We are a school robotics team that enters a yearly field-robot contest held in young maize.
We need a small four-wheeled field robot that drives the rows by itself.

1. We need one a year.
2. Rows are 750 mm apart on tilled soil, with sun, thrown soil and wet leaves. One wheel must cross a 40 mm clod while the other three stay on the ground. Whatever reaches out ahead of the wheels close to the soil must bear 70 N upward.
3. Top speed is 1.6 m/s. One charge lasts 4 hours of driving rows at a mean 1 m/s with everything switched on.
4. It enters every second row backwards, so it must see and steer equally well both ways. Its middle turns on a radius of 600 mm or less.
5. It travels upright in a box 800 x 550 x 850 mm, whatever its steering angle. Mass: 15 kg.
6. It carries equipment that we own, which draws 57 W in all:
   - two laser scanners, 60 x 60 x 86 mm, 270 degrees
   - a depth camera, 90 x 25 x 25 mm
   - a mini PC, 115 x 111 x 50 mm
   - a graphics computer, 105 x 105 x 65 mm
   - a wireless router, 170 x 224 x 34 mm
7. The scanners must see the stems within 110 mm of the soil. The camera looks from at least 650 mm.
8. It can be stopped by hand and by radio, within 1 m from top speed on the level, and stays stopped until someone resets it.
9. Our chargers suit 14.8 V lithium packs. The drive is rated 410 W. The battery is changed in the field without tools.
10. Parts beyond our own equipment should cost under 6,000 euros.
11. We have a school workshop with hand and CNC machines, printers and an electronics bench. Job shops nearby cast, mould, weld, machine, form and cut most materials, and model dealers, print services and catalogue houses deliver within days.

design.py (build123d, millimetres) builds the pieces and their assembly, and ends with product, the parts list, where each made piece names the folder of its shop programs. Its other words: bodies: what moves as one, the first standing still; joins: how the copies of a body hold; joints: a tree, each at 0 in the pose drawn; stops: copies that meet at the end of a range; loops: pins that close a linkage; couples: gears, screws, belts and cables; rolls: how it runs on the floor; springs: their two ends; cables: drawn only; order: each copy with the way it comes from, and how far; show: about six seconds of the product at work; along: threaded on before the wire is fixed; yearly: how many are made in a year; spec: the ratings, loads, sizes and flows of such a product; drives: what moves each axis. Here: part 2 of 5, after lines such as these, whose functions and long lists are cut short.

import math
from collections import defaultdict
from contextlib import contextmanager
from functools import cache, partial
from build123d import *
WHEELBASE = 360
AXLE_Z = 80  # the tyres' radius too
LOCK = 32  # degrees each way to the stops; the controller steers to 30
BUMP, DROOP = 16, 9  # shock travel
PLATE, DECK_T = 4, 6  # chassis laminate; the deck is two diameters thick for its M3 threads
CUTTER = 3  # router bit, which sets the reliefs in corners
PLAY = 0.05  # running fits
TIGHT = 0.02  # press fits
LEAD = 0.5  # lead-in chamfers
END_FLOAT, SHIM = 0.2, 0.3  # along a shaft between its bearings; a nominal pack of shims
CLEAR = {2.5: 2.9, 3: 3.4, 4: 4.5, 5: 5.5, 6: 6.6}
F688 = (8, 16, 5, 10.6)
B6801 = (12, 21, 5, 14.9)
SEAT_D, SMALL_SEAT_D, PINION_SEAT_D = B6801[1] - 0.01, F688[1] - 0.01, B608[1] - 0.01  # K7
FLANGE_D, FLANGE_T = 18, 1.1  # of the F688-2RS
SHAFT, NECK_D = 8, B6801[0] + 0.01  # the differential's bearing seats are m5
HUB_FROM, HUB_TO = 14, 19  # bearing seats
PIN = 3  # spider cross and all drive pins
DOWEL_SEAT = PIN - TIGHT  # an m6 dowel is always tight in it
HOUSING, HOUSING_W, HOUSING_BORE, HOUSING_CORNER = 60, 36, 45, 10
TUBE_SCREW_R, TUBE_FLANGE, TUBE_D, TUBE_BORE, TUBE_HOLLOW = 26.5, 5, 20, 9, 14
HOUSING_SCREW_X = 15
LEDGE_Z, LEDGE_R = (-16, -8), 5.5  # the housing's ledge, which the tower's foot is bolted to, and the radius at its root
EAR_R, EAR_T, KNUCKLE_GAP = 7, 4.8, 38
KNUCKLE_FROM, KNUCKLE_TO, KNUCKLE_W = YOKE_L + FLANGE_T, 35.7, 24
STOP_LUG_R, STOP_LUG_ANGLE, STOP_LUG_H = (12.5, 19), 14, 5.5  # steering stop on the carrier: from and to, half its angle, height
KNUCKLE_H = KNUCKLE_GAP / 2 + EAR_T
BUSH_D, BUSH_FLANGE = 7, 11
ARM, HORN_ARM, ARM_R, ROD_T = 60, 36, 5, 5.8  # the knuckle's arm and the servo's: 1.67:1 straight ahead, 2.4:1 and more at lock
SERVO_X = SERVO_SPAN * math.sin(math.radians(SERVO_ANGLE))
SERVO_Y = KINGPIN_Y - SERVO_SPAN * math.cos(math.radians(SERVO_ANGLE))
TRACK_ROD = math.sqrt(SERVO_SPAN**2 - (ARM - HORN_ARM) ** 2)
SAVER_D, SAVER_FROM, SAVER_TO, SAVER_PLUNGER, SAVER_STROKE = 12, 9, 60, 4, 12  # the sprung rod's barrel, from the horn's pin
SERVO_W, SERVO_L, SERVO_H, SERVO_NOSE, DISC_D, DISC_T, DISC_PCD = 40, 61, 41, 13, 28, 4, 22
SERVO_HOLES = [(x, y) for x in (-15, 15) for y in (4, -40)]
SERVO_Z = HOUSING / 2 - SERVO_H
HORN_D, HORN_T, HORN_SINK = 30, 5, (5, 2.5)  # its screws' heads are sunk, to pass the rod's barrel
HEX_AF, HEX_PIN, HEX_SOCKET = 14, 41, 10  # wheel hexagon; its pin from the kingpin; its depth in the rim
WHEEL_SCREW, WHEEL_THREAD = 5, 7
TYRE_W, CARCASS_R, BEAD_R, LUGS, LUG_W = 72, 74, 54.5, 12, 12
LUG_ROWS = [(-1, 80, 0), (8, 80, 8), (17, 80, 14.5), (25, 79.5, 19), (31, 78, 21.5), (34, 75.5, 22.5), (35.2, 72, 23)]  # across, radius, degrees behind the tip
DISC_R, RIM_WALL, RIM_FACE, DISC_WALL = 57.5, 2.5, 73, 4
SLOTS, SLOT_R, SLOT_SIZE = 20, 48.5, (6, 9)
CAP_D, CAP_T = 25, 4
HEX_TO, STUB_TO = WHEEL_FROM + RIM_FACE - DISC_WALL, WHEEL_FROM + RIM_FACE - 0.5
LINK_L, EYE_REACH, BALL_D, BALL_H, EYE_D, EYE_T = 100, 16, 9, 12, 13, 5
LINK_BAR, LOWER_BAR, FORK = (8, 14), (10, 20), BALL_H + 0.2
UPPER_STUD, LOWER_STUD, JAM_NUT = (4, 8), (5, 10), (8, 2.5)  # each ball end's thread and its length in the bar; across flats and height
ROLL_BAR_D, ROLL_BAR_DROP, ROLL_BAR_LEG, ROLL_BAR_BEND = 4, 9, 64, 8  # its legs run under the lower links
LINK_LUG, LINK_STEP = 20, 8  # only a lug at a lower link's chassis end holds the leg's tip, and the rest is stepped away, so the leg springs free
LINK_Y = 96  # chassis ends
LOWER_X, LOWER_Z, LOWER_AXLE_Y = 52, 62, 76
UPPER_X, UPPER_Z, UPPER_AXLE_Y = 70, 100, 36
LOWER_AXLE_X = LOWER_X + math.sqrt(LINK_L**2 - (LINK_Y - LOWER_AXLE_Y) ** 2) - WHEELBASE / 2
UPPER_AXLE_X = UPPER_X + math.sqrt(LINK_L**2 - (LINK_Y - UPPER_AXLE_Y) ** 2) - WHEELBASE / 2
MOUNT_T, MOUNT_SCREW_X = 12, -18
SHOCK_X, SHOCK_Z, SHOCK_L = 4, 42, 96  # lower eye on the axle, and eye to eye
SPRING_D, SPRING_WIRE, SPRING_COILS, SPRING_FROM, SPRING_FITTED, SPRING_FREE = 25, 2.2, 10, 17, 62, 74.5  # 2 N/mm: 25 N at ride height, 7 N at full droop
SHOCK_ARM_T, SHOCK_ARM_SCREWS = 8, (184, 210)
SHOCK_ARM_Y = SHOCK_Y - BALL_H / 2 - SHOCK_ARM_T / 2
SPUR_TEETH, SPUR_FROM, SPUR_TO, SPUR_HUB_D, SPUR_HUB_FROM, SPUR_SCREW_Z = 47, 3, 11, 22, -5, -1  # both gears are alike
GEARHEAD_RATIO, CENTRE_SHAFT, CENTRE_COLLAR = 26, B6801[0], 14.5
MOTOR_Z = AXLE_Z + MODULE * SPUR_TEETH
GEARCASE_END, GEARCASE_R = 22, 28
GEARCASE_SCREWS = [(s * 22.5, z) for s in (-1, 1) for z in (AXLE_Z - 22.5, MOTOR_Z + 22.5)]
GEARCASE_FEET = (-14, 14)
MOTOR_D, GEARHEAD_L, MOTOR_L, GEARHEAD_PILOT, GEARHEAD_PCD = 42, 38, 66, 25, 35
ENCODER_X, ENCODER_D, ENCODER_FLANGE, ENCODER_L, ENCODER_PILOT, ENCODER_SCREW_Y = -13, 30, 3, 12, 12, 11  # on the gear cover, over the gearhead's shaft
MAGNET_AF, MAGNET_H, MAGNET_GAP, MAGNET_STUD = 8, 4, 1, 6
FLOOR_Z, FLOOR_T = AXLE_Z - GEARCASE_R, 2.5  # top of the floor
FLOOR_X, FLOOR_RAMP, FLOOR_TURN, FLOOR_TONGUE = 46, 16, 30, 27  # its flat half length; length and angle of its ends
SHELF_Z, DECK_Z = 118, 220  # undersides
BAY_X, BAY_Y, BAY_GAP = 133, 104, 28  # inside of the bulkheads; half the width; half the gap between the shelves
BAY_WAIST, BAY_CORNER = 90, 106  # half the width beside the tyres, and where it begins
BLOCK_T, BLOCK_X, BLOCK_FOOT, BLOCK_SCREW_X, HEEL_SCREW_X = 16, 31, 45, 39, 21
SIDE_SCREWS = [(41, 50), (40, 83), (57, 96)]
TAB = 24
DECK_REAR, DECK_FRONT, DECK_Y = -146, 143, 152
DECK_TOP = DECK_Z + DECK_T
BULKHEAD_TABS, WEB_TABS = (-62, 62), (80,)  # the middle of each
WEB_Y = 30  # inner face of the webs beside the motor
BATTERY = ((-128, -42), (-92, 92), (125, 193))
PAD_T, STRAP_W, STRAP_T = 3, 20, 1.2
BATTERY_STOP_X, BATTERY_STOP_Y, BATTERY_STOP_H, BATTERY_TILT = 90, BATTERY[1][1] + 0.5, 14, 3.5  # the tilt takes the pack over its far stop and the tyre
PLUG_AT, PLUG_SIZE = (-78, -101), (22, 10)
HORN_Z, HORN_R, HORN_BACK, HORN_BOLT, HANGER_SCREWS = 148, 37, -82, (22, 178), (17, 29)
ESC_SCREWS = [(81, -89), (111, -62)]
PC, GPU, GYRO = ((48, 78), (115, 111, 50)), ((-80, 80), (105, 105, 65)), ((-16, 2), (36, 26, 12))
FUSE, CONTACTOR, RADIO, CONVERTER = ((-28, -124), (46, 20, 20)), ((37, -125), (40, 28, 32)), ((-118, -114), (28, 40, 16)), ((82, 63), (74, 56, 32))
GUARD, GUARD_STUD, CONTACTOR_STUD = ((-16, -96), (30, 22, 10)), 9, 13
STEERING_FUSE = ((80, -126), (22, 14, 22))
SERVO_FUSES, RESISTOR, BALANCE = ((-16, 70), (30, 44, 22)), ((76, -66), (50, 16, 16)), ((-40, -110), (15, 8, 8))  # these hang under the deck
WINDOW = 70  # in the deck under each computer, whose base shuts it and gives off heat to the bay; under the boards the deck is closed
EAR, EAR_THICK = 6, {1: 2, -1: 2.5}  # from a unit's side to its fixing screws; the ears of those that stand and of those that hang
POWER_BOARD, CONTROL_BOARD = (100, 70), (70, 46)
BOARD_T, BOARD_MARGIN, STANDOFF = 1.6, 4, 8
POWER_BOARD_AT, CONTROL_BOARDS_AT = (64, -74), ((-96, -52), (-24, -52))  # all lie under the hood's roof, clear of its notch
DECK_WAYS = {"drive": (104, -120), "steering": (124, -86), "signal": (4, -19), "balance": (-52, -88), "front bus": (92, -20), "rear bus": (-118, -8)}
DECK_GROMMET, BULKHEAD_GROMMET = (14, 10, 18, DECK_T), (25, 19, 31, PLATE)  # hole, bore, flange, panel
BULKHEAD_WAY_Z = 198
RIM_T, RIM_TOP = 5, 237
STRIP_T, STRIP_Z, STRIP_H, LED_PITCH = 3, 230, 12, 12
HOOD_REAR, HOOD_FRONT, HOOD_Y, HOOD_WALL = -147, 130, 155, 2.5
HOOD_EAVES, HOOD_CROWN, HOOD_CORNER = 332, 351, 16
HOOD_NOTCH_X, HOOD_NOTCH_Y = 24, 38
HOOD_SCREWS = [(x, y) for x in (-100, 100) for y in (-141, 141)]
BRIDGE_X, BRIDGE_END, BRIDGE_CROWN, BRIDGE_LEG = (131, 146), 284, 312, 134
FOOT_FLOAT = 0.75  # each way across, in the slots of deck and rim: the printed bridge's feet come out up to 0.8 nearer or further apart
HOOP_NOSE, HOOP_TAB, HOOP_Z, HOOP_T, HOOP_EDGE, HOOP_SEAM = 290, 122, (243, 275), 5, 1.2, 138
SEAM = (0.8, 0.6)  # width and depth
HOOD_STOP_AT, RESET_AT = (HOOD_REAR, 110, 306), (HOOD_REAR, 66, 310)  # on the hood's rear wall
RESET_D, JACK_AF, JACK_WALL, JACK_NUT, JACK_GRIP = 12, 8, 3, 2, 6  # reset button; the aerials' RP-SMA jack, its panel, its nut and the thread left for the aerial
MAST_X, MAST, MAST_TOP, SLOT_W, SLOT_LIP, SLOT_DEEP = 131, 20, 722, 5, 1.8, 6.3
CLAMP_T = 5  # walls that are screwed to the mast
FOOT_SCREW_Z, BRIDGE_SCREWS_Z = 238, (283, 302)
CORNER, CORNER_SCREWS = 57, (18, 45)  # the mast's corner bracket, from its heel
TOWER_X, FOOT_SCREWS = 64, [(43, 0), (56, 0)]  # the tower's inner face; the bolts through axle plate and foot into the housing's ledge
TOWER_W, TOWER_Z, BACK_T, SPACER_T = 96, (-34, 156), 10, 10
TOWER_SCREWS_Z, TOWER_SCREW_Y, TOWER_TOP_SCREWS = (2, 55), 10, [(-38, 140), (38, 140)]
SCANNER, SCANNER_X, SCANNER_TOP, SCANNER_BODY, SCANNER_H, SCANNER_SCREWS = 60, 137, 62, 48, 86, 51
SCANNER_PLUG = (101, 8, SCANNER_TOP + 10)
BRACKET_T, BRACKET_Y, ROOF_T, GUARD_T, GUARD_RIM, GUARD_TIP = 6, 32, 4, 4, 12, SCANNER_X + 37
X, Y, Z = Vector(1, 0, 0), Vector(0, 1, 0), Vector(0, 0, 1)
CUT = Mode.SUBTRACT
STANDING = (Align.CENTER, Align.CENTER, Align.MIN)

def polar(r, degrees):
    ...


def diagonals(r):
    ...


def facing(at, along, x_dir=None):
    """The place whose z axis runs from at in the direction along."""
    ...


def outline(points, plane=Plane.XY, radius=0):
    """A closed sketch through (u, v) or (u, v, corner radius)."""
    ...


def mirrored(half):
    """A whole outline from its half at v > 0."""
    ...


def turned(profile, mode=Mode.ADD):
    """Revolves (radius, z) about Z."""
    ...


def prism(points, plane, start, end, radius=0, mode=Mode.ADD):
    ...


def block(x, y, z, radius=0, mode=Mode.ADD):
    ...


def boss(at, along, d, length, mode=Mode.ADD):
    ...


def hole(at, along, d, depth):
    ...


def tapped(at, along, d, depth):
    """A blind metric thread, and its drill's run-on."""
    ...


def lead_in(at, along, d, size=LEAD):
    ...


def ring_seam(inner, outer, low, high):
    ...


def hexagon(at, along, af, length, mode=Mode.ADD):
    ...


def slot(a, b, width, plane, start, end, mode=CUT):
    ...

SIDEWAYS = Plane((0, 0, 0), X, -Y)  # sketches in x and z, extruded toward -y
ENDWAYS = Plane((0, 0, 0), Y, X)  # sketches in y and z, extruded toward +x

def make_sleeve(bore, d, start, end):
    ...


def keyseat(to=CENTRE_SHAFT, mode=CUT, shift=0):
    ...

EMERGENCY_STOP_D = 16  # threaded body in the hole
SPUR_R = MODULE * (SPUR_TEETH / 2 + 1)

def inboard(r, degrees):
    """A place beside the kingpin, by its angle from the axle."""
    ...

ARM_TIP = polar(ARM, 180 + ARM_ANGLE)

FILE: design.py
def make_knuckle(side):
    """Origin on the kingpin line; the wheel lies toward side * Y. Two horns on its upper ear meet the carrier's lug."""
    w, flank = KNUCKLE_W / 2, LOCK + STOP_LUG_ANGLE
    horn = [(*inboard(10.5, flank), 3.2), (*inboard(STOP_LUG_R[1], flank), 0.5), (*inboard(STOP_LUG_R[1], flank + 16), 2), (w, KNUCKLE_FROM, 0)]
    with BuildPart() as knuckle:
        with BuildSketch(Plane.XY.offset(-KNUCKLE_H)):
            Polygon((-EAR_R, 0), (EAR_R, 0), (w, KNUCKLE_FROM), (w, KNUCKLE_TO), (-w, KNUCKLE_TO), (-w, KNUCKLE_FROM), align=None)
            Circle(EAR_R)
        extrude(amount=2 * KNUCKLE_H)
        prism(mirrored([(-2 * EAR_R, KNUCKLE_GAP / 2), (KNUCKLE_FROM, KNUCKLE_GAP / 2)]), ENDWAYS, -w, w, mode=CUT)
        slot((0, 0), ARM_TIP, 2 * ARM_R, Plane.XY, -KNUCKLE_H, -KNUCKLE_GAP / 2, Mode.ADD)
        crotch = knuckle.edges().filter_by(Axis.Z).filter_by(lambda e: e.center().Z < -KNUCKLE_GAP / 2 and math.hypot(e.center().X, e.center().Y) < EAR_R + 2 and e.center().X < 0)
        fillet(crotch, 4)
        prism(horn + [(-x, y, r) for x, y, r in reversed(horn)], Plane.XY, KNUCKLE_GAP / 2, KNUCKLE_H)
        hole((0, KNUCKLE_FROM, 0), Y, SMALL_SEAT_D, KNUCKLE_TO - KNUCKLE_FROM)
        lead_in((0, KNUCKLE_TO, 0), -Y, SMALL_SEAT_D, 0.3)
        hole((0, 0, -KNUCKLE_H), Z, BUSH_D, 2 * KNUCKLE_H)
        hole((*ARM_TIP, -KNUCKLE_H), Z, 3, EAR_T)
        if side < 0:
            mirror(about=Plane.XZ, mode=Mode.REPLACE)
    return knuckle.part


def make_left_knuckle():
    return make_knuckle(1)


def make_right_knuckle():
    return make_knuckle(-1)


BUSH_PROFILE = [(2.5 + PLAY / 2, -0.9), (BUSH_FLANGE / 2 - LEAD, -0.9), (BUSH_FLANGE / 2, LEAD - 0.9), (BUSH_FLANGE / 2, 0), ((BUSH_D + 2 * TIGHT) / 2, 0), ((BUSH_D + 2 * TIGHT) / 2, EAR_T - 0.3), (BUSH_D / 2 - 0.3, EAR_T), (2.5 + PLAY / 2, EAR_T)]


def make_kingpin_bush():
    with BuildPart() as bush:
        turned(BUSH_PROFILE)
    return bush.part


def make_servo_case():
    w = SERVO_W / 2
    with BuildPart() as case:
        prism([(-w, SERVO_NOSE - SERVO_L), (w, SERVO_NOSE - SERVO_L), (w, SERVO_NOSE - 6), (w - 6, SERVO_NOSE), (6 - w, SERVO_NOSE), (-w, SERVO_NOSE - 6)], Plane.XY, 0, SERVO_H, 2)
        hole((0, 0, 0), Z, 10 + PLAY, 8)
        for x, y in SERVO_HOLES:
            hole((x, y, SERVO_H), -Z, 2.5, 8)
        for y in (-24, -12):
            block((-5, 5), (y - 2.5, y + 2.5), (SERVO_H - 3, SERVO_H), mode=CUT)  # the two bus sockets
    return case.part


def make_servo_output():
    with BuildPart() as disc:
        turned([(0, -DISC_T - 2), (5, -DISC_T - 2), (5, -DISC_T), (DISC_D / 2, -DISC_T), (DISC_D / 2, -0.1), (5, -0.1), (5, 7.9), (0, 7.9)])
        for x, y in diagonals(DISC_PCD / 2):
            hole((x, y, -DISC_T), Z, 2.5, DISC_T)
    return disc.part


HORN_H = SERVO_Z - DISC_T + KNUCKLE_H


def make_servo_horn():
    """Its top is z = 0, its arm points to +X."""
    with BuildPart() as horn:
        boss((0, 0, -HORN_T), Z, HORN_D, HORN_T)
        slot((0, 0), (HORN_ARM, 0), 2 * ARM_R, Plane.XY, -HORN_T, 0, Mode.ADD)
        fillet(horn.edges().filter_by(Axis.Z).filter_by(lambda e: 0 < e.center().X < HORN_D / 2 and abs(e.center().Y) > 1), 4)
        boss((HORN_ARM, 0, -HORN_H), Z, 2 * ARM_R, HORN_H)
        hole((0, 0, 0), -Z, 10.1, HORN_T)
        hole((HORN_ARM, 0, 0), -Z, 3, HORN_H)
        for x, y in diagonals(DISC_PCD / 2):
            hole((x, y, 0), -Z, CLEAR[2.5], HORN_T)
            hole((x, y, -HORN_T), Z, *HORN_SINK)
    return horn.part


def make_track_rod():
    """The barrel of the sprung rod, with the eye for the horn; its spring is preloaded, and is squeezed by push and pull alike."""
    with BuildPart() as rod:
        slot((0, 0), (SAVER_FROM, 0), 2 * ARM_R, Plane.XY, 0, ROD_T, Mode.ADD)
        boss((SAVER_FROM, 0, ROD_T / 2), X, SAVER_D, SAVER_TO - SAVER_FROM)
        hole((SAVER_TO, 0, ROD_T / 2), -X, SAVER_PLUNGER, 2 * SAVER_STROKE + 4)
        hole((0, 0, 0), Z, 4.1, ROD_T)
    return rod.part


def make_track_rod_plunger():
    start = SAVER_TO - SAVER_STROKE - 4
    with BuildPart() as plunger:
        boss((start, 0, ROD_T / 2), X, SAVER_PLUNGER, TRACK_ROD - start)
        slot((TRACK_ROD - 4, 0), (TRACK_ROD, 0), 2 * ARM_R, Plane.XY, 0, ROD_T, Mode.ADD)
        hole((TRACK_ROD, 0, 0), Z, 4.1, ROD_T)
    return plunger.part


def make_link_mount():
    """Sits on the axle tube; takes the lower link from below and the shock on its lug."""
    top, foot, x = HOUSING / 2, LOWER_Z - AXLE_Z + BALL_H / 2, round(LOWER_AXLE_X) - 6
    with BuildPart() as mount:
        prism([(x, foot), (x + 12, foot), (-12, -14, 4), (14, -14, 10), (14, top - 6, 3), (SHOCK_X + 6, top - 2, 4), (SHOCK_X + 6, SHOCK_Z + 6, 5), (SHOCK_X - 6, SHOCK_Z + 6, 5), (SHOCK_X - 6, top, 3.5),
               (MOUNT_SCREW_X - 6, top), (x, 6, 4)], SIDEWAYS, -MOUNT_T / 2, MOUNT_T / 2)
        hole((0, -MOUNT_T / 2, 0), Y, TUBE_D, MOUNT_T)
        hole((SHOCK_X, -MOUNT_T / 2, SHOCK_Z), Y, 4.1, MOUNT_T)
        for s in (-1, 1):
            lead_in((0, s * MOUNT_T / 2, 0), -s * Y, TUBE_D)
        tapped((LOWER_AXLE_X, 0, foot), Z, 4, 9.5)
        tapped((MOUNT_SCREW_X, 0, top), -Z, 4, 9.5)
    return mount.part


SERVO_WINDOW = (SERVO_Y - 28, SERVO_Y - 8)


def make_axle_plate():
    edge = round(UPPER_AXLE_X) - 7
    with BuildPart() as plate:
        prism(mirrored([(TOWER_X, 48, 2), (SERVO_X + 21, 60, 6), (SERVO_X + 21, 92, 6), (MOUNT_SCREW_X - 8, 92, 8), (MOUNT_SCREW_X - 8, 56, 10), (edge, 46, 6)]), Plane.XY, 0, PLATE)
        for s in (-1, 1):
            block((SHOCK_X - 10, SHOCK_X + 8), (s * (LOWER_AXLE_Y - 8), s * (LOWER_AXLE_Y + 8)), (0, PLATE), 2, CUT)
            block((SERVO_X - 8, SERVO_X + 8), [s * y for y in SERVO_WINDOW], (0, PLATE), 2, CUT)
            for x, y in ((s * HOUSING_SCREW_X, 0), (MOUNT_SCREW_X, s * LOWER_AXLE_Y), (UPPER_AXLE_X, s * UPPER_AXLE_Y)):
                hole((x, y, 0), Z, CLEAR[4], PLATE)
            for x, y in SERVO_HOLES:
                hole((SERVO_X + x, s * (SERVO_Y + y), 0), Z, CLEAR[2.5], PLATE)
        for x, y in FOOT_SCREWS:
            hole((x, y, 0), Z, CLEAR[4], PLATE)
    return plate.part


# ======================================================================== wheel
HEX_FROM = KNUCKLE_TO + FLANGE_T + END_FLOAT
HEX_PROFILE = [(SHAFT / 2 + 0.3, HEX_FROM), (F688[3] / 2, HEX_FROM), (F688[3] / 2, HEX_FROM + 1), (6.5, HEX_FROM + 1), (8.5, HEX_FROM + 2), (8.5, HEX_TO - 1), (6.5, HEX_TO),
               (SHAFT / 2, HEX_TO), (SHAFT / 2, HEX_FROM + 0.3)]


def make_wheel_hexagon():
    """The model-truck standard: 14 across flats"""
    with BuildPart() as hub:
        turned(HEX_PROFILE)
        hexagon((0, 0, HEX_FROM), Z, HEX_AF, HEX_TO - HEX_FROM, Mode.INTERSECT)
        hole((0, -HEX_AF, HEX_PIN), Y, PIN, 2 * HEX_AF)
    return hub.part


def make_rim():
    inside, back, pilot = BEAD_R - RIM_WALL, RIM_FACE - DISC_WALL, SHAFT / 2 + 0.15
    socket = back - HEX_SOCKET
    with BuildPart() as rim:
        turned([(pilot, RIM_FACE), (DISC_R - 1, RIM_FACE), (DISC_R, RIM_FACE - 1), (DISC_R, TYRE_W - 2), (BEAD_R, TYRE_W - 2), (BEAD_R, 3), (BEAD_R - 1, 2), (inside, 2), (inside, back),
                (16, back), (13, back - 3), (13, socket), (pilot, socket)])
        with PolarLocations(0, 5):  # ribs behind the disc
            add(Solid.extrude(outline([(12, back), (44, back), (12, socket + 1)], SIDEWAYS.offset(-1.2)).face(), -2.4 * Y))
        hexagon((0, 0, socket), Z, HEX_AF + 0.3, HEX_SOCKET, CUT)
        lead_in((0, 0, socket), Z, HEX_AF, 1.5)
        with BuildSketch(Plane.XY.offset(back)):
            with PolarLocations(SLOT_R, SLOTS):
                RectangleRounded(*SLOT_SIZE, 1)
        extrude(amount=DISC_WALL, mode=CUT)
        ring_seam(BEAD_R - 1 - SEAM[0], BEAD_R - 1, RIM_FACE - SEAM[1], RIM_FACE)  # between the disc and its outer ring
    return rim.part


def make_tyre():
    """Centred on z = 0, its two rows of lugs half a pitch apart; the chevrons' tips lead when it turns about +Z."""
    w, bead = TYRE_W / 2, TYRE_W / 2 - 2
    lugs = []
    for side in (1, -1):
        rings = []
        for z, top, lag in LUG_ROWS:
            middle, half = 90 * (1 - side) / LUGS - lag, math.degrees(LUG_W / 2 / AXLE_Z)
            corners = [(top - 11, middle - 1.5 * half), (top, middle - half), (top, middle + half), (top - 11, middle + 1.5 * half)]
            rings.append(Wire.make_polygon([(*polar(r, a), side * z) for r, a in corners]))
        lugs.append(Solid.make_loft(rings, ruled=True))
    with BuildPart() as tyre:
        turned(mirrored([(BEAD_R, bead), (DISC_R + 0.5, bead), (DISC_R + 3, w - 0.5, 3), (CARCASS_R, w - 0.5, 9)]))
        with PolarLocations(0, LUGS):
            add(lugs)
        turned(TYRE_ROOM, CUT)
    return tyre.part


TYRE_ROOM = mirrored([(BEAD_R, TYRE_W / 2 - 8), (DISC_R + 2, TYRE_W / 2 - 8), (DISC_R + 4, TYRE_W / 2 - 3.5), (CARCASS_R - 3, TYRE_W / 2 - 3.5, 7)])


def make_tyre_foam():
    with BuildPart() as foam:
        turned(TYRE_ROOM)
    return foam.part


CAP_PROFILE = [(CLEAR[WHEEL_SCREW] / 2, RIM_FACE), (CAP_D / 2, RIM_FACE), (CAP_D / 2, RIM_FACE + 1.5), (8, RIM_FACE + CAP_T), (CLEAR[WHEEL_SCREW] / 2, RIM_FACE + CAP_T)]


def make_wheel_cap():
    with BuildPart() as cap:
        turned(CAP_PROFILE)
    return cap.part


# ======================================================================== suspension
def eye():
    """The ring of a ball end about Z, with its socket."""
    boss((0, 0, -EYE_T / 2), Z, EYE_D, EYE_T)
    Sphere(BALL_D / 2 + 0.03, mode=CUT)


def make_pivot_ball():
    h = BALL_H / 2
    with BuildPart() as ball:
        Sphere(BALL_D / 2)
        turned(mirrored([(0, h), (4, h), (4, h - 0.8), (2.8, h - 2)]))
        hole((0, 0, -h), Z, 4.1, BALL_H)
    return ball.part


def make_ball_end():
    """Its stud points to +X."""
    with BuildPart() as end:
        boss((5, 0, 0), X, 4.6, 3)
        with Locations(facing((7, 0, 0), X)):
            Cone(2.6, 4, EYE_REACH - 7, align=STANDING)
        boss((EYE_REACH, 0, 0), X, *UPPER_STUD)
        eye()
    return end.part


STUD_FROM = 9


def make_lower_ball_end():
    """Steel, as the anti-roll bar bends it."""
    with BuildPart() as end:
        boss((5, 0, 0), X, 4.6, STUD_FROM - 5)
        boss((STUD_FROM, 0, 0), X, LOWER_STUD[0], EYE_REACH + LOWER_STUD[1] - STUD_FROM)
        eye()
    return end.part


BAR_L = LINK_L - 2 * EYE_REACH
LUG_HOLE = LINK_LUG + ROLL_BAR_LEG - BAR_L + 0.5  # its depth


def link_bar(section, stud):
    """Its ball ends lie on X, as far under its top in both sections."""
    top = LINK_BAR[1] / 2
    with BuildPart() as bar:
        block((0, BAR_L), (-section[0] / 2, section[0] / 2), (top - section[1], top))
        fillet(bar.edges().filter_by(Axis.X), 1)
        tapped((0, 0, 0), X, stud[0], stud[1] + 2)
        tapped((BAR_L, 0, 0), -X, stud[0], stud[1] + 2)
        if section == LOWER_BAR:
            block((LINK_LUG, BAR_L), (-section[0] / 2, section[0] / 2), (top - section[1], top - section[1] + LINK_STEP), mode=CUT)
            d = ROLL_BAR_D + PLAY
            hole((LINK_LUG, 0, -ROLL_BAR_DROP), -X, d, LUG_HOLE)
            with Locations(facing((LINK_LUG - LUG_HOLE, 0, -ROLL_BAR_DROP), -X)):
                Cone(d / 2, 0, 0.3 * d, align=STANDING, mode=CUT)  # the drill's point
    return bar.part


def make_link_bar():
    return link_bar(LINK_BAR, UPPER_STUD)


def make_lower_link_bar():
    return link_bar(LOWER_BAR, LOWER_STUD)


LINK_SPLAY = math.degrees(math.asin((LINK_Y - LOWER_AXLE_Y) / LINK_L))
ROLL_BAR_TURN = 90 - LINK_SPLAY
ROLL_BAR_REACH = ROLL_BAR_BEND * math.tan(math.radians(ROLL_BAR_TURN / 2))  # from a corner to its bend's ends


def beside_link(along, s=1):
    """A place under a lower link, by its distance from the link's pivot."""
    x, y = polar(along, -LINK_SPLAY)
    return Vector(LOWER_X + x, s * (LINK_Y + y), LOWER_Z - ROLL_BAR_DROP)


ROLL_BAR_TIP, ROLL_BAR_CORNER = LINK_L - EYE_REACH - ROLL_BAR_LEG, LINK_L - EYE_REACH + 0.5 + ROLL_BAR_REACH


def make_anti_roll_bar():
    """A U of spring wire (EN 10270-1 SH) between an axle's lower links, which twists when they part. Its long legs take up the links' sideways swing"""
    with BuildPart() as bar:
        with BuildLine() as path:
            FilletPolyline(*[beside_link(along, s) for s in (1, -1) for along in (ROLL_BAR_TIP, ROLL_BAR_CORNER)[::s]], radius=ROLL_BAR_BEND)
        with BuildSketch(Plane(beside_link(ROLL_BAR_TIP), z_dir=beside_link(1) - beside_link(0))):
            Circle(ROLL_BAR_D / 2)
        sweep(path=path.wire())
    return bar.part


SHOCK_ROD, SHOCK_D, PISTON_AT, PISTON_T, SHOCK_BODY_FROM = 4, 16, 64, 3, 44
SPRING_TO, SPRING_GUIDE = SPRING_FROM + SPRING_FITTED, SPRING_D / 2 - SPRING_WIRE - 0.2


def make_shock_body():
    """Along Z from the lower eye's place; both eyes' bolts lie along Y."""
    r = SHOCK_D / 2
    with BuildPart() as body:
        turned([(0, SHOCK_BODY_FROM), (6, SHOCK_BODY_FROM), (r, SHOCK_BODY_FROM + 3), (r, SHOCK_L - 9), (2.3, SHOCK_L - 7.5), (2.3, SHOCK_L - 5), (0, SHOCK_L - 5)])
        hole((0, 0, PISTON_AT - DROOP), Z, 12, DROOP + PISTON_T + BUMP)
        hole((0, 0, SHOCK_BODY_FROM), Z, SHOCK_ROD + PLAY, PISTON_AT - SHOCK_BODY_FROM)
        with Locations(facing((0, 0, SHOCK_L), Y)):
            eye()
    return body.part


def make_shock_rod():
    with BuildPart() as rod:
        turned([(0, 5), (2.2, 5), (2.2, 7), (4.5, SPRING_FROM - 5), (4.5, SPRING_FROM - 3), (SHOCK_ROD / 2, SPRING_FROM - 3),
                (SHOCK_ROD / 2, PISTON_AT), (5.95, PISTON_AT), (5.95, PISTON_AT + PISTON_T), (0, PISTON_AT + PISTON_T)])
        with Locations(facing((0, 0, 0), Y)):
            eye()
    return rod.part


def make_spring_seat():
    """A closed ring on the rod, so it can't fall out; its spigot centres the spring."""
    r = (SHOCK_ROD + PLAY) / 2
    with BuildPart() as seat:
        turned([(r, SPRING_FROM - 3), (10, SPRING_FROM - 3), (SPRING_D / 2 + 0.5, SPRING_FROM - 1.5), (SPRING_D / 2 + 0.5, SPRING_FROM), (SPRING_GUIDE, SPRING_FROM), (SPRING_GUIDE, SPRING_FROM + 2.5),
                (SPRING_GUIDE - 0.5, SPRING_FROM + 3), (8.5, SPRING_FROM + 3), (8, SPRING_FROM), (r, SPRING_FROM)])
    return seat.part


def make_shock_collar():
    """Screws down the body, onto the spring."""
    r = SHOCK_D / 2
    with BuildPart() as collar:
        turned([(r, SPRING_TO - 3), (SPRING_GUIDE, SPRING_TO - 3), (SPRING_GUIDE, SPRING_TO), (13, SPRING_TO), (13, SPRING_TO + 3), (r, SPRING_TO + 3)])
    return collar.part


def make_spring():
    return make_sleeve(SPRING_D - 2 * SPRING_WIRE, SPRING_D, 0, SPRING_FITTED)


SHOCK_TOP = (WHEELBASE / 2 + SHOCK_X, AXLE_Z + SHOCK_Z + SHOCK_L)


def make_shock_arm():
    (x, z), root = SHOCK_TOP, BAY_X + PLATE
    with BuildPart() as arm:
        prism([(root, SHOCK_ARM_SCREWS[0] - 7), (root + 13, SHOCK_ARM_SCREWS[0] - 7, 3), (x - 17, z - 7, 6), (x + 6, z - 7, 5), (x + 6, z + 6, 5), (x - 14, z + 6, 6), (x - 30, DECK_Z - 3, 6), (root, DECK_Z - 3)],
              SIDEWAYS, -SHOCK_ARM_T / 2, SHOCK_ARM_T / 2)
        hole((x, -SHOCK_ARM_T / 2, z), Y, 4, SHOCK_ARM_T)
        for z in SHOCK_ARM_SCREWS:
            tapped((root, 0, z), X, 4, 9.5)
    return arm.part

def make_link_block():
    """Corner post between floor and shelf, with a flared fork for each link, and a heel that the floor is screwed up to."""
    h, heel = FORK / 2, HEEL_SCREW_X - 5
    jaws = lambda x, z: [(x + 7, z - h - 1), (x + 5, z - h), (x - 9, z - h, 3.2), (x - 9, z + h, 3.2), (x + 5, z + h), (x + 7, z + h + 1)]
    with BuildPart() as post:
        prism([(heel, FLOOR_Z), (BLOCK_X, FLOOR_Z, 3.2), (BLOCK_X, BLOCK_FOOT, 1), (LOWER_X + 7, BLOCK_FOOT), *jaws(LOWER_X, LOWER_Z), (UPPER_X + 7, UPPER_Z - h - 12), *jaws(UPPER_X, UPPER_Z),
               (UPPER_X + 7, SHELF_Z), (BLOCK_X, SHELF_Z), (BLOCK_X, FLOOR_Z + 15, 3.2), (heel, FLOOR_Z + 15, 2)], SIDEWAYS, -BLOCK_T / 2, BLOCK_T / 2)
        tapped((HEEL_SCREW_X, 0, FLOOR_Z), Z, 4, 10.8)
        for x, z in SIDE_SCREWS:
            hole((x, -BLOCK_T / 2, z), Y, 4, BLOCK_T)
        hole((LOWER_X, 0, BLOCK_FOOT), Z, CLEAR[4], LOWER_Z - BLOCK_FOOT)
        tapped((LOWER_X, 0, LOWER_Z + h), Z, 4, 9.5)
        hole((UPPER_X, 0, SHELF_Z), -Z, CLEAR[4], SHELF_Z - UPPER_Z)
        tapped((UPPER_X, 0, UPPER_Z - h), -Z, 4, 8.5)
        tapped((BLOCK_SCREW_X, 0, SHELF_Z), -Z, 4, 9.5)
    return post.part


# ======================================================================== centre drive
def gearcase_outline():
    return [(y, z, 5) for y, z in ((-GEARCASE_R, FLOOR_Z), (GEARCASE_R, FLOOR_Z), (GEARCASE_R, MOTOR_Z + GEARCASE_R), (-GEARCASE_R, MOTOR_Z + GEARCASE_R))]


GEARCASE_DOWELS = [(s * 22, (AXLE_Z + MOTOR_Z) / 2) for s in (-1, 1)]


def make_motor_plate():
    with BuildPart() as plate:
        prism(gearcase_outline(), ENDWAYS, HUB_FROM, GEARCASE_END)
        hole((HUB_FROM, 0, AXLE_Z), X, SEAT_D, B6801[2])
        lead_in((HUB_FROM, 0, AXLE_Z), X, SEAT_D)
        hole((HUB_FROM, 0, AXLE_Z), X, 17, GEARCASE_END)
        hole((HUB_FROM, 0, MOTOR_Z), X, GEARHEAD_PILOT, GEARCASE_END)
        for y, z in diagonals(GEARHEAD_PCD / 2):
            hole((HUB_FROM, y, MOTOR_Z + z), X, CLEAR[3], GEARCASE_END)
            hole((HUB_FROM, y, MOTOR_Z + z), X, 6, 3.5)
        for y, z in GEARCASE_SCREWS:
            hole((HUB_FROM, y, z), X, 4, GEARCASE_END)
        for y, z in GEARCASE_DOWELS:
            hole((HUB_FROM, y, z), X, DOWEL_SEAT, GEARCASE_END)
        for y in GEARCASE_FEET:
            tapped(((HUB_FROM + GEARCASE_END) / 2, y, FLOOR_Z), Z, 4, 9.5)
    return plate.part


GEARCASE_BACK = -3  # the face that the cover's screws bear on
GEAR_ROOM, HUB_ROOM, COVER_BOSS, HUB_FLOOR = 2 * SPUR_R + 2, SPUR_HUB_D + 6, 34, SPUR_HUB_FROM - 2


def make_gear_cover():
    with BuildPart() as cover:
        prism(gearcase_outline(), ENDWAYS, GEARCASE_BACK, HUB_FROM)
        boss((-GEARCASE_END, 0, AXLE_Z), X, COVER_BOSS, GEARCASE_END)
        boss((ENCODER_X, 0, MOTOR_Z), X, COVER_BOSS, -ENCODER_X)
        with BuildSketch(ENDWAYS.offset(HUB_FROM)):
            with Locations((0, AXLE_Z), (0, MOTOR_Z)):
                Circle(GEAR_ROOM / 2)
        extrude(amount=1 - HUB_FROM, mode=CUT)
        hole((HUB_FROM, 0, MOTOR_Z), -X, HUB_ROOM, HUB_FROM - HUB_FLOOR)
        for y, d in ((0, ENCODER_PILOT), (-ENCODER_SCREW_Y, 3), (ENCODER_SCREW_Y, 3)):
            hole((ENCODER_X, y, MOTOR_Z), X, d, HUB_FLOOR - ENCODER_X)
        hole((HUB_FROM, 0, AXLE_Z), -X, HUB_ROOM, 2 * HUB_FROM)
        hole((-HUB_FROM, 0, AXLE_Z), -X, SEAT_D, B6801[2])
        lead_in((-HUB_FROM, 0, AXLE_Z), -X, SEAT_D)
        hole((-HUB_FROM, 0, AXLE_Z), -X, 17, GEARCASE_END)
        for y, z in GEARCASE_SCREWS:
            hole((HUB_FROM, y, z), -X, CLEAR[4], HUB_FROM - GEARCASE_BACK)
        for y, z in GEARCASE_DOWELS:
            hole((HUB_FROM, y, z), -X, PIN + PLAY, HUB_FROM - GEARCASE_BACK)
    return cover.part


def make_gearhead_case():
    """Its face is z = 0, the motor lies toward +Z."""
    with BuildPart() as case:
        turned([(0, -2), ((GEARHEAD_PILOT - PLAY) / 2 - 0.3, -2), ((GEARHEAD_PILOT - PLAY) / 2, -1.7), ((GEARHEAD_PILOT - PLAY) / 2, 0), (MOTOR_D / 2, 0), (MOTOR_D / 2, GEARHEAD_L), (0, GEARHEAD_L)])
        hole((0, 0, -2), Z, CENTRE_COLLAR + PLAY, 12)
        hole((0, 0, 10), Z, 28 + PLAY, 10)
        hole((0, 0, 20), Z, 12 + PLAY, GEARHEAD_L - 24)
        hole((0, 0, 20), Z, 6, GEARHEAD_L)
        for x, y in diagonals(GEARHEAD_PCD / 2):
            hole((x, y, 0), Z, 3, 8)
    return case.part


OUTPUT_END, CENTRE_THREAD = SPUR_HUB_FROM - GEARCASE_END, (4, 10)  # its centre hole is DIN 332 D M4


def make_gearhead_output():
    end, shoulder, r = OUTPUT_END, SPUR_TO - GEARCASE_END, CENTRE_SHAFT / 2
    with BuildPart() as shaft:
        turned([(0, end), (r - LEAD, end), (r, end + LEAD), (r, shoulder), (CENTRE_COLLAR / 2, shoulder), (CENTRE_COLLAR / 2, 10.1), (14, 10.1), (14, 19.9), (0, 19.9)])
        keyseat(shift=-GEARCASE_END)
        hole((0, 0, end), Z, *CENTRE_THREAD)
    return shaft.part


def make_encoder_magnet():
    """A screw whose head holds the magnet."""
    with BuildPart() as magnet:
        hexagon((0, 0, 0), Z, MAGNET_AF, MAGNET_H)
        boss((0, 0, 0), -Z, CENTRE_THREAD[0], MAGNET_STUD)
    return magnet.part


def make_encoder():
    """Its flange lies on z = 0; the sensor is in its pilot, which shuts the gear case."""
    pilot, nose = ENCODER_PILOT / 2 - PLAY, ENCODER_X - SPUR_HUB_FROM + MAGNET_H + MAGNET_GAP
    with BuildPart() as encoder:
        turned([(0, nose), (pilot - LEAD, nose), (pilot, nose + LEAD), (pilot, 0), (ENCODER_D / 2, 0), (ENCODER_D / 2, ENCODER_FLANGE), (7, ENCODER_FLANGE), (7, ENCODER_L, 1), (0, ENCODER_L)])
        for s in (-1, 1):
            hole((s * ENCODER_SCREW_Y, 0, 0), Z, CLEAR[3], ENCODER_FLANGE)
    return encoder.part


def make_gearhead_sun():
    return make_sleeve(5, 12, 20, GEARHEAD_L - 4.1)


def make_motor_can():
    with BuildPart() as can:
        boss((0, 0, 0), Z, MOTOR_D, MOTOR_L)
        chamfer(can.edges().group_by(Axis.Z)[-1], 1.5)
        for z in range(10, 55, 5):
            turned([(MOTOR_D / 2 - 1, z), (MOTOR_D / 2, z), (MOTOR_D / 2, z + 2), (MOTOR_D / 2 - 1, z + 2)], CUT)
        hole((0, 0, 0), Z, 5 + PLAY, MOTOR_L - 3)
        hole((0, 0, 8), Z, 20.4, MOTOR_L - 20)
        for x in (-7, 0, 7):
            boss((x, 18, MOTOR_L - 6), Y, 4, 7)  # phase sockets
    return can.part


def make_motor_rotor():
    with BuildPart() as rotor:
        boss((0, 0, -16), Z, 5, MOTOR_L + 12)
        boss((0, 0, 8.1), Z, 20, MOTOR_L - 20.2)
    return rotor.part


def mortise(x, y, deep=PLATE):
    """A slot for a tab, with a relief for the bit in each corner."""
    block((x[0] - 0.1, x[1] + 0.1), (y[0] - 0.1, y[1] + 0.1), (0, deep), mode=CUT)
    wide = x[1] - x[0] > y[1] - y[0]
    for u in x:
        for v in y:
            hole((u + wide * math.copysign(1.5, sum(x) / 2 - u), v + (not wide) * math.copysign(1.5, sum(y) / 2 - v), 0), Z, CUTTER + 0.2, deep)


FLOOR_Y, FLOOR_BEND, RAMP_Y = LINK_Y - BLOCK_T / 2 - 0.1, 4, 82  # its edges locate the link blocks
FLOOR_HOLES = [*[(e * HEEL_SCREW_X, s * LINK_Y) for e in (-1, 1) for s in (-1, 1)], *[((HUB_FROM + GEARCASE_END) / 2, y) for y in GEARCASE_FEET]]


def floor_outline(end):
    quarter = [(end, RAMP_Y), (FLOOR_X - 4, RAMP_Y), (FLOOR_X - 8, FLOOR_Y), (FLOOR_TONGUE, FLOOR_Y), (FLOOR_TONGUE, BAY_Y - 0.2, 2)]
    return mirrored(quarter + [(-x, *rest) for x, *rest in reversed(quarter)])


def make_floor():
    """A skid plate of aluminium, level with the axle housings; its ends turn up, to ride over clods and to stiffen it"""
    with BuildPart() as floor:
        prism(floor_outline(FLOOR_X), Plane.XY, 0, FLOOR_T)
        for s in (-1, 1):
            axis = Axis((s * FLOOR_X, 0, FLOOR_T + FLOOR_BEND), -s * Y)
            edge = floor.faces().sort_by(Axis.X)[-(s > 0)]
            revolve(edge, axis, FLOOR_TURN)
            extrude(edge.rotate(axis, FLOOR_TURN), FLOOR_RAMP, dir=(s * X).rotate(axis, FLOOR_TURN))
        for at in FLOOR_HOLES:
            hole((*at, 0), Z, CLEAR[4], FLOOR_T)
    return floor.part


def make_side_plate():
    """In x and height, with two curved slots and a notch under the sounder."""
    half = [(8, 90, 2), (18, 103, 6), (34, 108, 20), (84, 110, 4), (84, 84, 8), (LOWER_X + 16, BLOCK_FOOT - 2, 6)]
    with BuildPart() as plate:
        prism(half + [(-x, *rest) for x, *rest in reversed(half)], Plane.XY, 0, PLATE)
        with BuildSketch():
            for s in (-1, 1):
                SlotArc(ThreePointArc((s * 25.5, 84), (s * 22.5, 71), (s * 24.5, 58)), 7)
            with Locations((0, 76)):
                SlotOverall(18, 4, rotation=90)
            with Locations((0, 57)):
                RectangleRounded(14, 12, 3)
        extrude(amount=PLATE, mode=CUT)
        for s in (-1, 1):
            for x, z in SIDE_SCREWS:
                hole((s * x, z, 0), Z, CLEAR[4], PLATE)
    return plate.part


def tabs(middles, edge, length):
    """Tabs on the edge at y = edge, with a relief beside each root."""
    for x in middles:
        block((x - TAB / 2, x + TAB / 2), (edge, edge + length), (0, PLATE))
        for s in (-1, 1):
            hole((x + s * (TAB / 2 + 1.5), edge, 0), Z, CUTTER + 0.2, PLATE)


def across(middle):
    return middle - TAB / 2, middle + TAB / 2


def shelf_holes(s):
    for x in (BLOCK_SCREW_X, UPPER_X):
        hole((x, s * LINK_Y, 0), Z, CLEAR[4], PLATE)
    near, far = across(s * BULKHEAD_TABS[1])
    block((BAY_X - 0.1, BAY_X + PLATE), (near - 0.1, far + 0.1), (0, PLATE), mode=CUT)
    for y in (near + 1.5, far - 1.5):
        hole((BAY_X, y, 0), Z, CUTTER + 0.2, PLATE)


SHELF_EDGE = [(BAY_GAP, BAY_Y, 2), (BAY_CORNER, BAY_Y, 4), (BAY_CORNER + 6, BAY_WAIST, 4), (BAY_X + PLATE, BAY_WAIST, 2)]  # cut back for the tyre at full lock and full bump


def make_battery_shelf():
    """Drawn toward +X; it lies at the rear."""
    with BuildPart() as shelf:
        prism(mirrored(SHELF_EDGE), Plane.XY, 0, PLATE)
        for s in (-1, 1):
            shelf_holes(s)
            mortise(across(BATTERY_STOP_X), sorted((s * BATTERY_STOP_Y, s * (BATTERY_STOP_Y + PLATE))))
        for x in (-BATTERY[0][0] + STRAP_T / 2, -BATTERY[0][1] - STRAP_T / 2):
            slot((x, -STRAP_W / 2), (x, STRAP_W / 2), 4, Plane.XY, 0, PLATE)
    return shelf.part


def make_battery_stop():
    """Stands in the shelf at an end of the pack"""
    w = TAB / 2 + 4
    with BuildPart() as stop:
        prism([(-w, 0), (w, 0), (w, BATTERY_STOP_H, 5), (-w, BATTERY_STOP_H, 5)], Plane.XY, 0, PLATE)
        tabs([0], 0, -PLATE)
    return stop.part


def ears(unit):
    """Where a unit's two fixing screws stand."""
    (x, y), (length, width, _) = unit
    return [(x - length / 2 - EAR, y), (x + length / 2 + EAR, y)] if unit in (GYRO, FUSE, GUARD, CONTACTOR, CONVERTER, SERVO_FUSES, BALANCE, RESISTOR) else [
        (x - length / 4, y - width / 2 - EAR), (x + length / 4, y + width / 2 + EAR)]


def make_side_shelf(side):
    with BuildPart() as shelf:
        prism([(x, side * y, r) for x, y, r in [*SHELF_EDGE, (BAY_X + PLATE, WEB_Y - 5, 2), (BAY_GAP, WEB_Y - 5, 2)]], Plane.XY, 0, PLATE)
        shelf_holes(side)
        mortise(across(WEB_TABS[0]), sorted((side * WEB_Y, side * (WEB_Y + PLATE))))
        for x, y in ears(CONVERTER) if side > 0 else ESC_SCREWS:
            hole((x, y, 0), Z, CLEAR[3], PLATE)
    return shelf.part


def make_left_shelf():
    return make_side_shelf(1)


def make_right_shelf():
    return make_side_shelf(-1)


def make_bulkhead():
    """In width and height."""
    with BuildPart() as wall:
        edge = [(BAY_WAIST, SHELF_Z + PLATE, 0), (BAY_WAIST, 165, 20), (BAY_Y, 200, 20), (BAY_Y, DECK_Z, 0)]
        prism(edge + [(-y, z, r) for y, z, r in reversed(edge)], Plane.XY, 0, PLATE)
        tabs(BULKHEAD_TABS, SHELF_Z + PLATE, -PLATE)
        tabs(BULKHEAD_TABS, DECK_Z, DECK_T)
        hole((0, BULKHEAD_WAY_Z, 0), Z, BULKHEAD_GROMMET[0], PLATE)
        for s in (-1, 1):
            for z in SHOCK_ARM_SCREWS:
                hole((s * SHOCK_ARM_Y, z, 0), Z, CLEAR[4], PLATE)
    return wall.part


def make_bay_web():
    """Keeps the bay square"""
    with BuildPart() as web:
        block((BAY_GAP + 4, BAY_X), (SHELF_Z + PLATE, DECK_Z), (0, PLATE))
        tabs(WEB_TABS, SHELF_Z + PLATE, -PLATE)
        tabs(WEB_TABS, DECK_Z, DECK_T)
        block((88, 126), (156, 204), (0, PLATE), 8, CUT)  # for the motor's leads
    return web.part


def board_holes(size, at=(0, 0)):
    return [(at[0] + a * (size[0] / 2 - BOARD_MARGIN), at[1] + b * (size[1] / 2 - BOARD_MARGIN)) for a in (-1, 1) for b in (-1, 1)]


STANDOFFS = board_holes(POWER_BOARD, POWER_BOARD_AT) + [p for at in CONTROL_BOARDS_AT for p in board_holes(CONTROL_BOARD, at)]
PLUG_SCREWS = [(PLUG_AT[0] + s * 16, PLUG_AT[1]) for s in (-1, 1)]
BRIDGE_FEET = [(137, s * 143) for s in (-1, 1)]
DECK_UNITS = {"Mini PC": PC, "Graphics computer": GPU, "Gyro": GYRO, "Main fuse": FUSE, "Steering fuse": STEERING_FUSE, "Battery guard": GUARD, "Contactor": CONTACTOR, "Stop receiver": RADIO}
HUNG_UNITS = {"Servo fuses": SERVO_FUSES, "Brake resistor": RESISTOR, "Balance socket": BALANCE}
HUNG_SCREWS = [p for unit in HUNG_UNITS.values() for p in ears(unit)]
CORNER_BOLTS = [(MAST_X - MAST / 2 - x, 0) for x in CORNER_SCREWS]


def foot_slots(low, high):
    """For the screws of the bridge's feet."""
    for x, y in BRIDGE_FEET:
        slot((x, y - FOOT_FLOAT), (x, y + FOOT_FLOAT), CLEAR[4], Plane.XY, low, high)


def make_deck():
    with BuildPart() as deck:
        block((DECK_REAR, DECK_FRONT), (-DECK_Y, DECK_Y), (0, DECK_T), 5)
        for s in (-1, 1):
            for y in BULKHEAD_TABS:
                mortise(sorted((s * BAY_X, s * (BAY_X + PLATE))), across(y), DECK_T)
            mortise(across(WEB_TABS[0]), sorted((s * WEB_Y, s * (WEB_Y + PLATE))), DECK_T)
        block((PLUG_AT[0] - 10, PLUG_AT[0] + 10), (PLUG_AT[1] - 5, PLUG_AT[1] + 5), (0, DECK_T), 2, CUT)
        for (x, y), _ in (PC, GPU):
            block((x - WINDOW / 2, x + WINDOW / 2), (y - WINDOW / 2, y + WINDOW / 2), (0, DECK_T), 10, CUT)
        holes = [*[(*p, DECK_GROMMET[0]) for p in DECK_WAYS.values()], *[(*p, CLEAR[4]) for p in HOOD_SCREWS + CORNER_BOLTS], *[(*p, CLEAR[3]) for p in PLUG_SCREWS], *[(x, HORN_BACK + 8, 3.9) for x in HANGER_SCREWS],
                 *[(*p, 3) for p in STANDOFFS + HUNG_SCREWS], *[(*p, 3) for unit in DECK_UNITS.values() for p in ears(unit)]]
        with BuildSketch():
            for x, y, d in holes:
                with Locations((x, y)):
                    Circle(d / 2)
        extrude(amount=DECK_T, mode=CUT)
        foot_slots(0, DECK_T)
    return deck.part


def make_battery_pad():
    with BuildPart() as pad:
        block(BATTERY[0], (-88, 88), (0, PAD_T), 4)
    return pad.part


# ======================================================================== towers and scanners, from the axle
BACK_X = TOWER_X + PLATE
BRACKET_X = BACK_X + BACK_T + SPACER_T
TOWER_SCREWS = [(s * TOWER_SCREW_Y, z) for z in TOWER_SCREWS_Z for s in (-1, 1)]
SCANNER_BACK, SCANNER_SCREW_Z = SCANNER_X - SCANNER / 2, SCANNER_TOP - 24
CHEEK_T, CHEEK_FOOT = 3, SCANNER_SCREW_Z - 16
CHEEK_SCREWS = [(x, CHEEK_FOOT + 6) for x in (BRACKET_X + 4, SCANNER_BACK - 4)]
ROOF_SCREWS = [(SCANNER_X + 6, s * SCANNER_SCREWS / 2) for s in (-1, 1)]


def tower_outline():
    (low, high), w = TOWER_Z, TOWER_W / 2
    half = [(w - 12, low, 4), (w, low + 16, 6), (w, high, 2), (14, high, 2), (9, high - 5, 4)]  # with a saddle for the loom
    return half + [(-y, z, r) for y, z, r in reversed(half)]


def make_tower_plate():
    with BuildPart() as plate:
        prism(tower_outline(), Plane.XY, 0, PLATE)
        for y, z in TOWER_SCREWS + TOWER_TOP_SCREWS:
            hole((y, z, 0), Z, CLEAR[3], PLATE)
    return plate.part


def make_tower_back():
    with BuildPart() as back:
        prism(tower_outline(), Plane.XY, 0, BACK_T)
        for s in (-1, 1):
            for span in ((-8, 50), (58, 126)):
                block((s * 22, s * 42), span, (2.4, BACK_T), 4, CUT)
        block((-16, 16), (80, 142), (2.4, BACK_T), 4, CUT)
        for y, z in TOWER_SCREWS:
            hole((y, z, 0), Z, CLEAR[3] + 0.2, BACK_T)
        for y, z in TOWER_TOP_SCREWS:
            hole((y, z, 0), Z, 2.3, BACK_T)
    return back.part


def make_tower_foot():
    """Carries the tower, and is bolted down on the housing's ledge, so that the axle plate isn't bent"""
    h, low = HOUSING / 2, LEDGE_Z[1]
    with BuildPart() as foot:
        prism([(h, low, LEDGE_R + 0.3), (TOWER_X, low), (TOWER_X, h), (h, h)], SIDEWAYS, -17, 17)
        for x, y in FOOT_SCREWS:
            hole((x, y, low), Z, CLEAR[4], h - low)
        for y, z in TOWER_SCREWS[:2]:
            hole((HOUSING / 2, y, z), X, CLEAR[3] + 0.2, TOWER_X)
            hole((HOUSING / 2, y, z), X, 6.5, TOWER_X - 10 - HOUSING / 2)
    return foot.part


def make_scanner_spacer():
    with BuildPart() as spacer:
        block((-18, 18), (-10, 10), (0, SPACER_T), 1.5)
        for s in (-1, 1):
            hole((s * TOWER_SCREW_Y, 0, 0), Z, CLEAR[3] + 0.2, SPACER_T)
    return spacer.part


def make_scanner_bracket():
    """A ribbed back in the scanner's blind quarter, and a guard under its window: a ski, with a rim to its tip that stays under the beam."""
    low, face, w, rib = TOWER_Z[0], BRACKET_X + BRACKET_T, BRACKET_Y, 4
    plan = lambda inset: mirrored([(face, w - inset), (SCANNER_X + 19 - inset / 2, w - inset, 24 - inset), (GUARD_TIP - inset, 12 - inset / 2, 12 - inset)])
    ski = lambda z: [(face, z), (GUARD_TIP - 18, z, 20), (GUARD_TIP + 1, z + 9), (GUARD_TIP + 1, low + 20), (face, low + 20)]
    with BuildPart() as hollow:
        prism(plan(rib), Plane.XY, low, low + 20)
        prism(ski(low + GUARD_T), SIDEWAYS, -w, w, mode=Mode.INTERSECT)
    with BuildPart() as bracket:
        prism(plan(0), Plane.XY, low, low + GUARD_RIM)
        prism(ski(low), SIDEWAYS, -w - 1, w + 1, mode=Mode.INTERSECT)
        add(hollow.part, mode=CUT)
        block((BRACKET_X, face), (-w, w), (low, SCANNER_TOP))
        for s in (-1, 1):
            prism([(face, low + GUARD_RIM), (face + 26, low + GUARD_RIM), (face + 10, low + GUARD_RIM + 10, 6), (face + 10, CHEEK_FOOT), (face, CHEEK_FOOT)], SIDEWAYS, s * (w - rib), s * w)
            block((face, SCANNER_BACK), (s * 19, s * w), (CHEEK_FOOT, SCANNER_TOP))
            hole((BRACKET_X, s * SCANNER_SCREWS / 2, SCANNER_SCREW_Z), X, CLEAR[3] + 0.2, SCANNER)
            hole((BRACKET_X, s * SCANNER_SCREWS / 2, SCANNER_SCREW_Z), X, 6.6, SCANNER_BACK - BRACKET_X - 8)
            hole((face + 8, s * 18, low), Z, 6, GUARD_T)  # drains
            for x, z in CHEEK_SCREWS:
                hole((x, s * w, z), -s * Y, 2.3, 8)
        for y, z in TOWER_SCREWS:
            hole((BRACKET_X, y, z), X, 4, BRACKET_T)
    return bracket.part


def make_scanner_roof():
    """Shades the scanner; its tip turns up, and two cheeks are screwed to the bracket's sides."""
    z, tip = SCANNER_TOP, SCANNER_X + 38
    with BuildPart() as roof:
        prism([(BRACKET_X, z), (tip - 16, z, 20), (tip, z + 6), (tip, z + 6 + ROOF_T - 1), (tip - 16, z + ROOF_T, 20), (BRACKET_X, z + ROOF_T)], SIDEWAYS, -48, 48)
        prism(mirrored([(BRACKET_X, BRACKET_Y + CHEEK_T + 2, 1), (BRACKET_X + 20, 46, 20), (tip - 1, 46, 16)]), Plane.XY, z, z + 12, mode=Mode.INTERSECT)
        slot((SCANNER_PLUG[0], -10), (SCANNER_PLUG[0], 10), 22, Plane.XY, z, z + ROOF_T)
        for x, y in ROOF_SCREWS:
            hole((x, y, z), Z, CLEAR[3] + 0.2, ROOF_T)
        for s in (-1, 1):
            prism([(BRACKET_X, z), (BRACKET_X, CHEEK_FOOT, 2), (SCANNER_BACK, CHEEK_FOOT, 2), (SCANNER_BACK, z)], SIDEWAYS, s * (BRACKET_Y + 0.1), s * (BRACKET_Y + CHEEK_T))
        for s in (-1, 1):
            for x, high in CHEEK_SCREWS:
                hole((x, s * BRACKET_Y, high), s * Y, 3.3, CHEEK_T)
    return roof.part


def make_scanner_body():
    """It hangs upside down. M3 threads 51 apart in its base and back; two M12 plugs."""
    x, y, top = SCANNER_PLUG
    with BuildPart() as body:
        block((SCANNER_BACK, SCANNER_BACK + SCANNER), (-SCANNER / 2, SCANNER / 2), (SCANNER_TOP - SCANNER_BODY, SCANNER_TOP), 2.5)
        block((x - 6.5, SCANNER_BACK), (-17, 17), (SCANNER_TOP - 22, SCANNER_TOP))
        for s in (-1, 1):
            boss((x, s * y, SCANNER_TOP), Z, 12, top - SCANNER_TOP)
            hole((SCANNER_BACK, s * SCANNER_SCREWS / 2, SCANNER_SCREW_Z), X, 3, 6)
            block((SCANNER_X - 22, SCANNER_X + 14), (s * 29, s * 31), (SCANNER_TOP - 34, SCANNER_TOP - 20), mode=CUT)  # the type plate's recess
        for at in ROOF_SCREWS:
            hole((*at, SCANNER_TOP), -Z, 3, 6)
    return body.part


def make_scanner_window():
    high = SCANNER_H - SCANNER_BODY
    with BuildPart() as window:
        turned([(0, -high), (21, -high, 3), (27, 0), (0, 0)])
    return window.part


# ======================================================================== hood, hoop and bridge
def hood_section(inset, start, end, mode):
    w = HOOD_Y - inset
    with BuildSketch(ENDWAYS.offset(start)) as section:
        with BuildLine():
            ThreePointArc((-w, HOOD_EAVES - inset), (0, HOOD_CROWN - inset), (w, HOOD_EAVES - inset))
            Polyline((w, HOOD_EAVES - inset), (w, RIM_TOP - inset), (-w, RIM_TOP - inset), (-w, HOOD_EAVES - inset))
        make_face()
        fillet(section.vertices().group_by(Axis.Y)[-1], HOOD_CORNER - inset)
    extrude(section.sketch, end - start, dir=X, mode=mode)


def make_hood():
    with BuildPart() as hood:
        hood_section(0, HOOD_REAR, HOOD_FRONT, Mode.ADD)
        fillet([e for e in hood.edges() if e.bounding_box().size.X < 0.01 and e.center().Z > RIM_TOP + 1], 2)
        hood_section(HOOD_WALL, HOOD_REAR + HOOD_WALL, HOOD_FRONT - HOOD_WALL, CUT)
        block((HOOD_NOTCH_X, HOOD_FRONT + 20), (-HOOD_NOTCH_Y, HOOD_NOTCH_Y), (RIM_TOP, HOOD_CROWN + 1), 8, CUT)
        block((HOOP_TAB - 1, HOOD_FRONT + 1), (-HOOD_Y - 1, HOOD_Y + 1), (RIM_TOP, HOOP_Z[1] + 0.5), mode=CUT)
        slot((0, RIM_TOP - 5), (0, RIM_TOP + 6), 26, ENDWAYS, HOOD_REAR, HOOD_REAR + HOOD_WALL)  # for the rear loom
        for at, d in ((HOOD_STOP_AT, EMERGENCY_STOP_D), (RESET_AT, RESET_D)):
            hole(at, X, d + 0.3, HOOD_WALL)
        for x, y in HOOD_SCREWS:
            boss((x, y, DECK_TOP), Z, 10, 36)
            block((x - 1.5, x + 1.5), (y, math.copysign(HOOD_Y - 1, y)), (RIM_TOP + 0.5, DECK_TOP + 36))
            hole((x, y, DECK_TOP), Z, 5, 10)
    return hood.part


MAST_FRONT, MAST_REAR, MAST_SOCKET = MAST_X + MAST / 2, MAST_X - MAST / 2, MAST / 2 + 0.15


def round_mast(low, high, front=CLAMP_T, rear=CLAMP_T):
    block((MAST_REAR - rear, MAST_FRONT + front), (-MAST / 2 - CLAMP_T, MAST / 2 + CLAMP_T), (low, high), 2)


def mast_socket(low, high):
    """The front wall lies on the mast; the others have play."""
    block((MAST_REAR - 0.3, MAST_FRONT), (-MAST_SOCKET, MAST_SOCKET), (low, high), mode=CUT)


def make_deck_rim():
    """Carries the light strips, the bridge's feet and the mast's foot."""
    with BuildPart() as rim:
        block((DECK_REAR, DECK_FRONT), (-DECK_Y, DECK_Y), (DECK_TOP, RIM_TOP), 5)
        block((DECK_REAR + RIM_T, DECK_FRONT - RIM_T), (RIM_T - DECK_Y, DECK_Y - RIM_T), (DECK_TOP, RIM_TOP), 2, CUT)
        round_mast(DECK_TOP, FOOT_SCREW_Z + 8, rear=-1)
        mast_socket(DECK_TOP, FOOT_SCREW_Z + 8)
        hole((MAST_FRONT, 0, FOOT_SCREW_Z), X, CLEAR[4], CLAMP_T)
        for x, y in BRIDGE_FEET:
            block((BRIDGE_X[0], DECK_FRONT - 2), (math.copysign(BRIDGE_LEG, y), math.copysign(DECK_Y - 2, y)), (DECK_TOP, RIM_TOP))
        foot_slots(DECK_TOP, RIM_TOP)
    return rim.part


def make_light_strip():
    """Along the left side and round the front corner; turned over, it serves the right."""
    with BuildPart() as strip:
        prism([(DECK_REAR + 4, DECK_Y), (DECK_FRONT, DECK_Y, 5), (DECK_FRONT, 18), (DECK_FRONT + STRIP_T, 18), (DECK_FRONT + STRIP_T, DECK_Y + STRIP_T, 5 + STRIP_T), (DECK_REAR + 4, DECK_Y + STRIP_T)],
              Plane.XY, -STRIP_H / 2, STRIP_H / 2)
        with BuildSketch(SIDEWAYS.offset(-DECK_Y - STRIP_T)):
            with Locations(*[(x, 0) for x in range(DECK_REAR + 12, DECK_FRONT - 6, LED_PITCH)]):
                Rectangle(5, 5)
        extrude(amount=-0.6)
        with BuildSketch(ENDWAYS.offset(DECK_FRONT + STRIP_T)):
            with Locations(*[(y, 0) for y in range(26, DECK_Y - 6, LED_PITCH)]):
                Rectangle(5, 5)
        extrude(amount=0.6)
    return strip.part
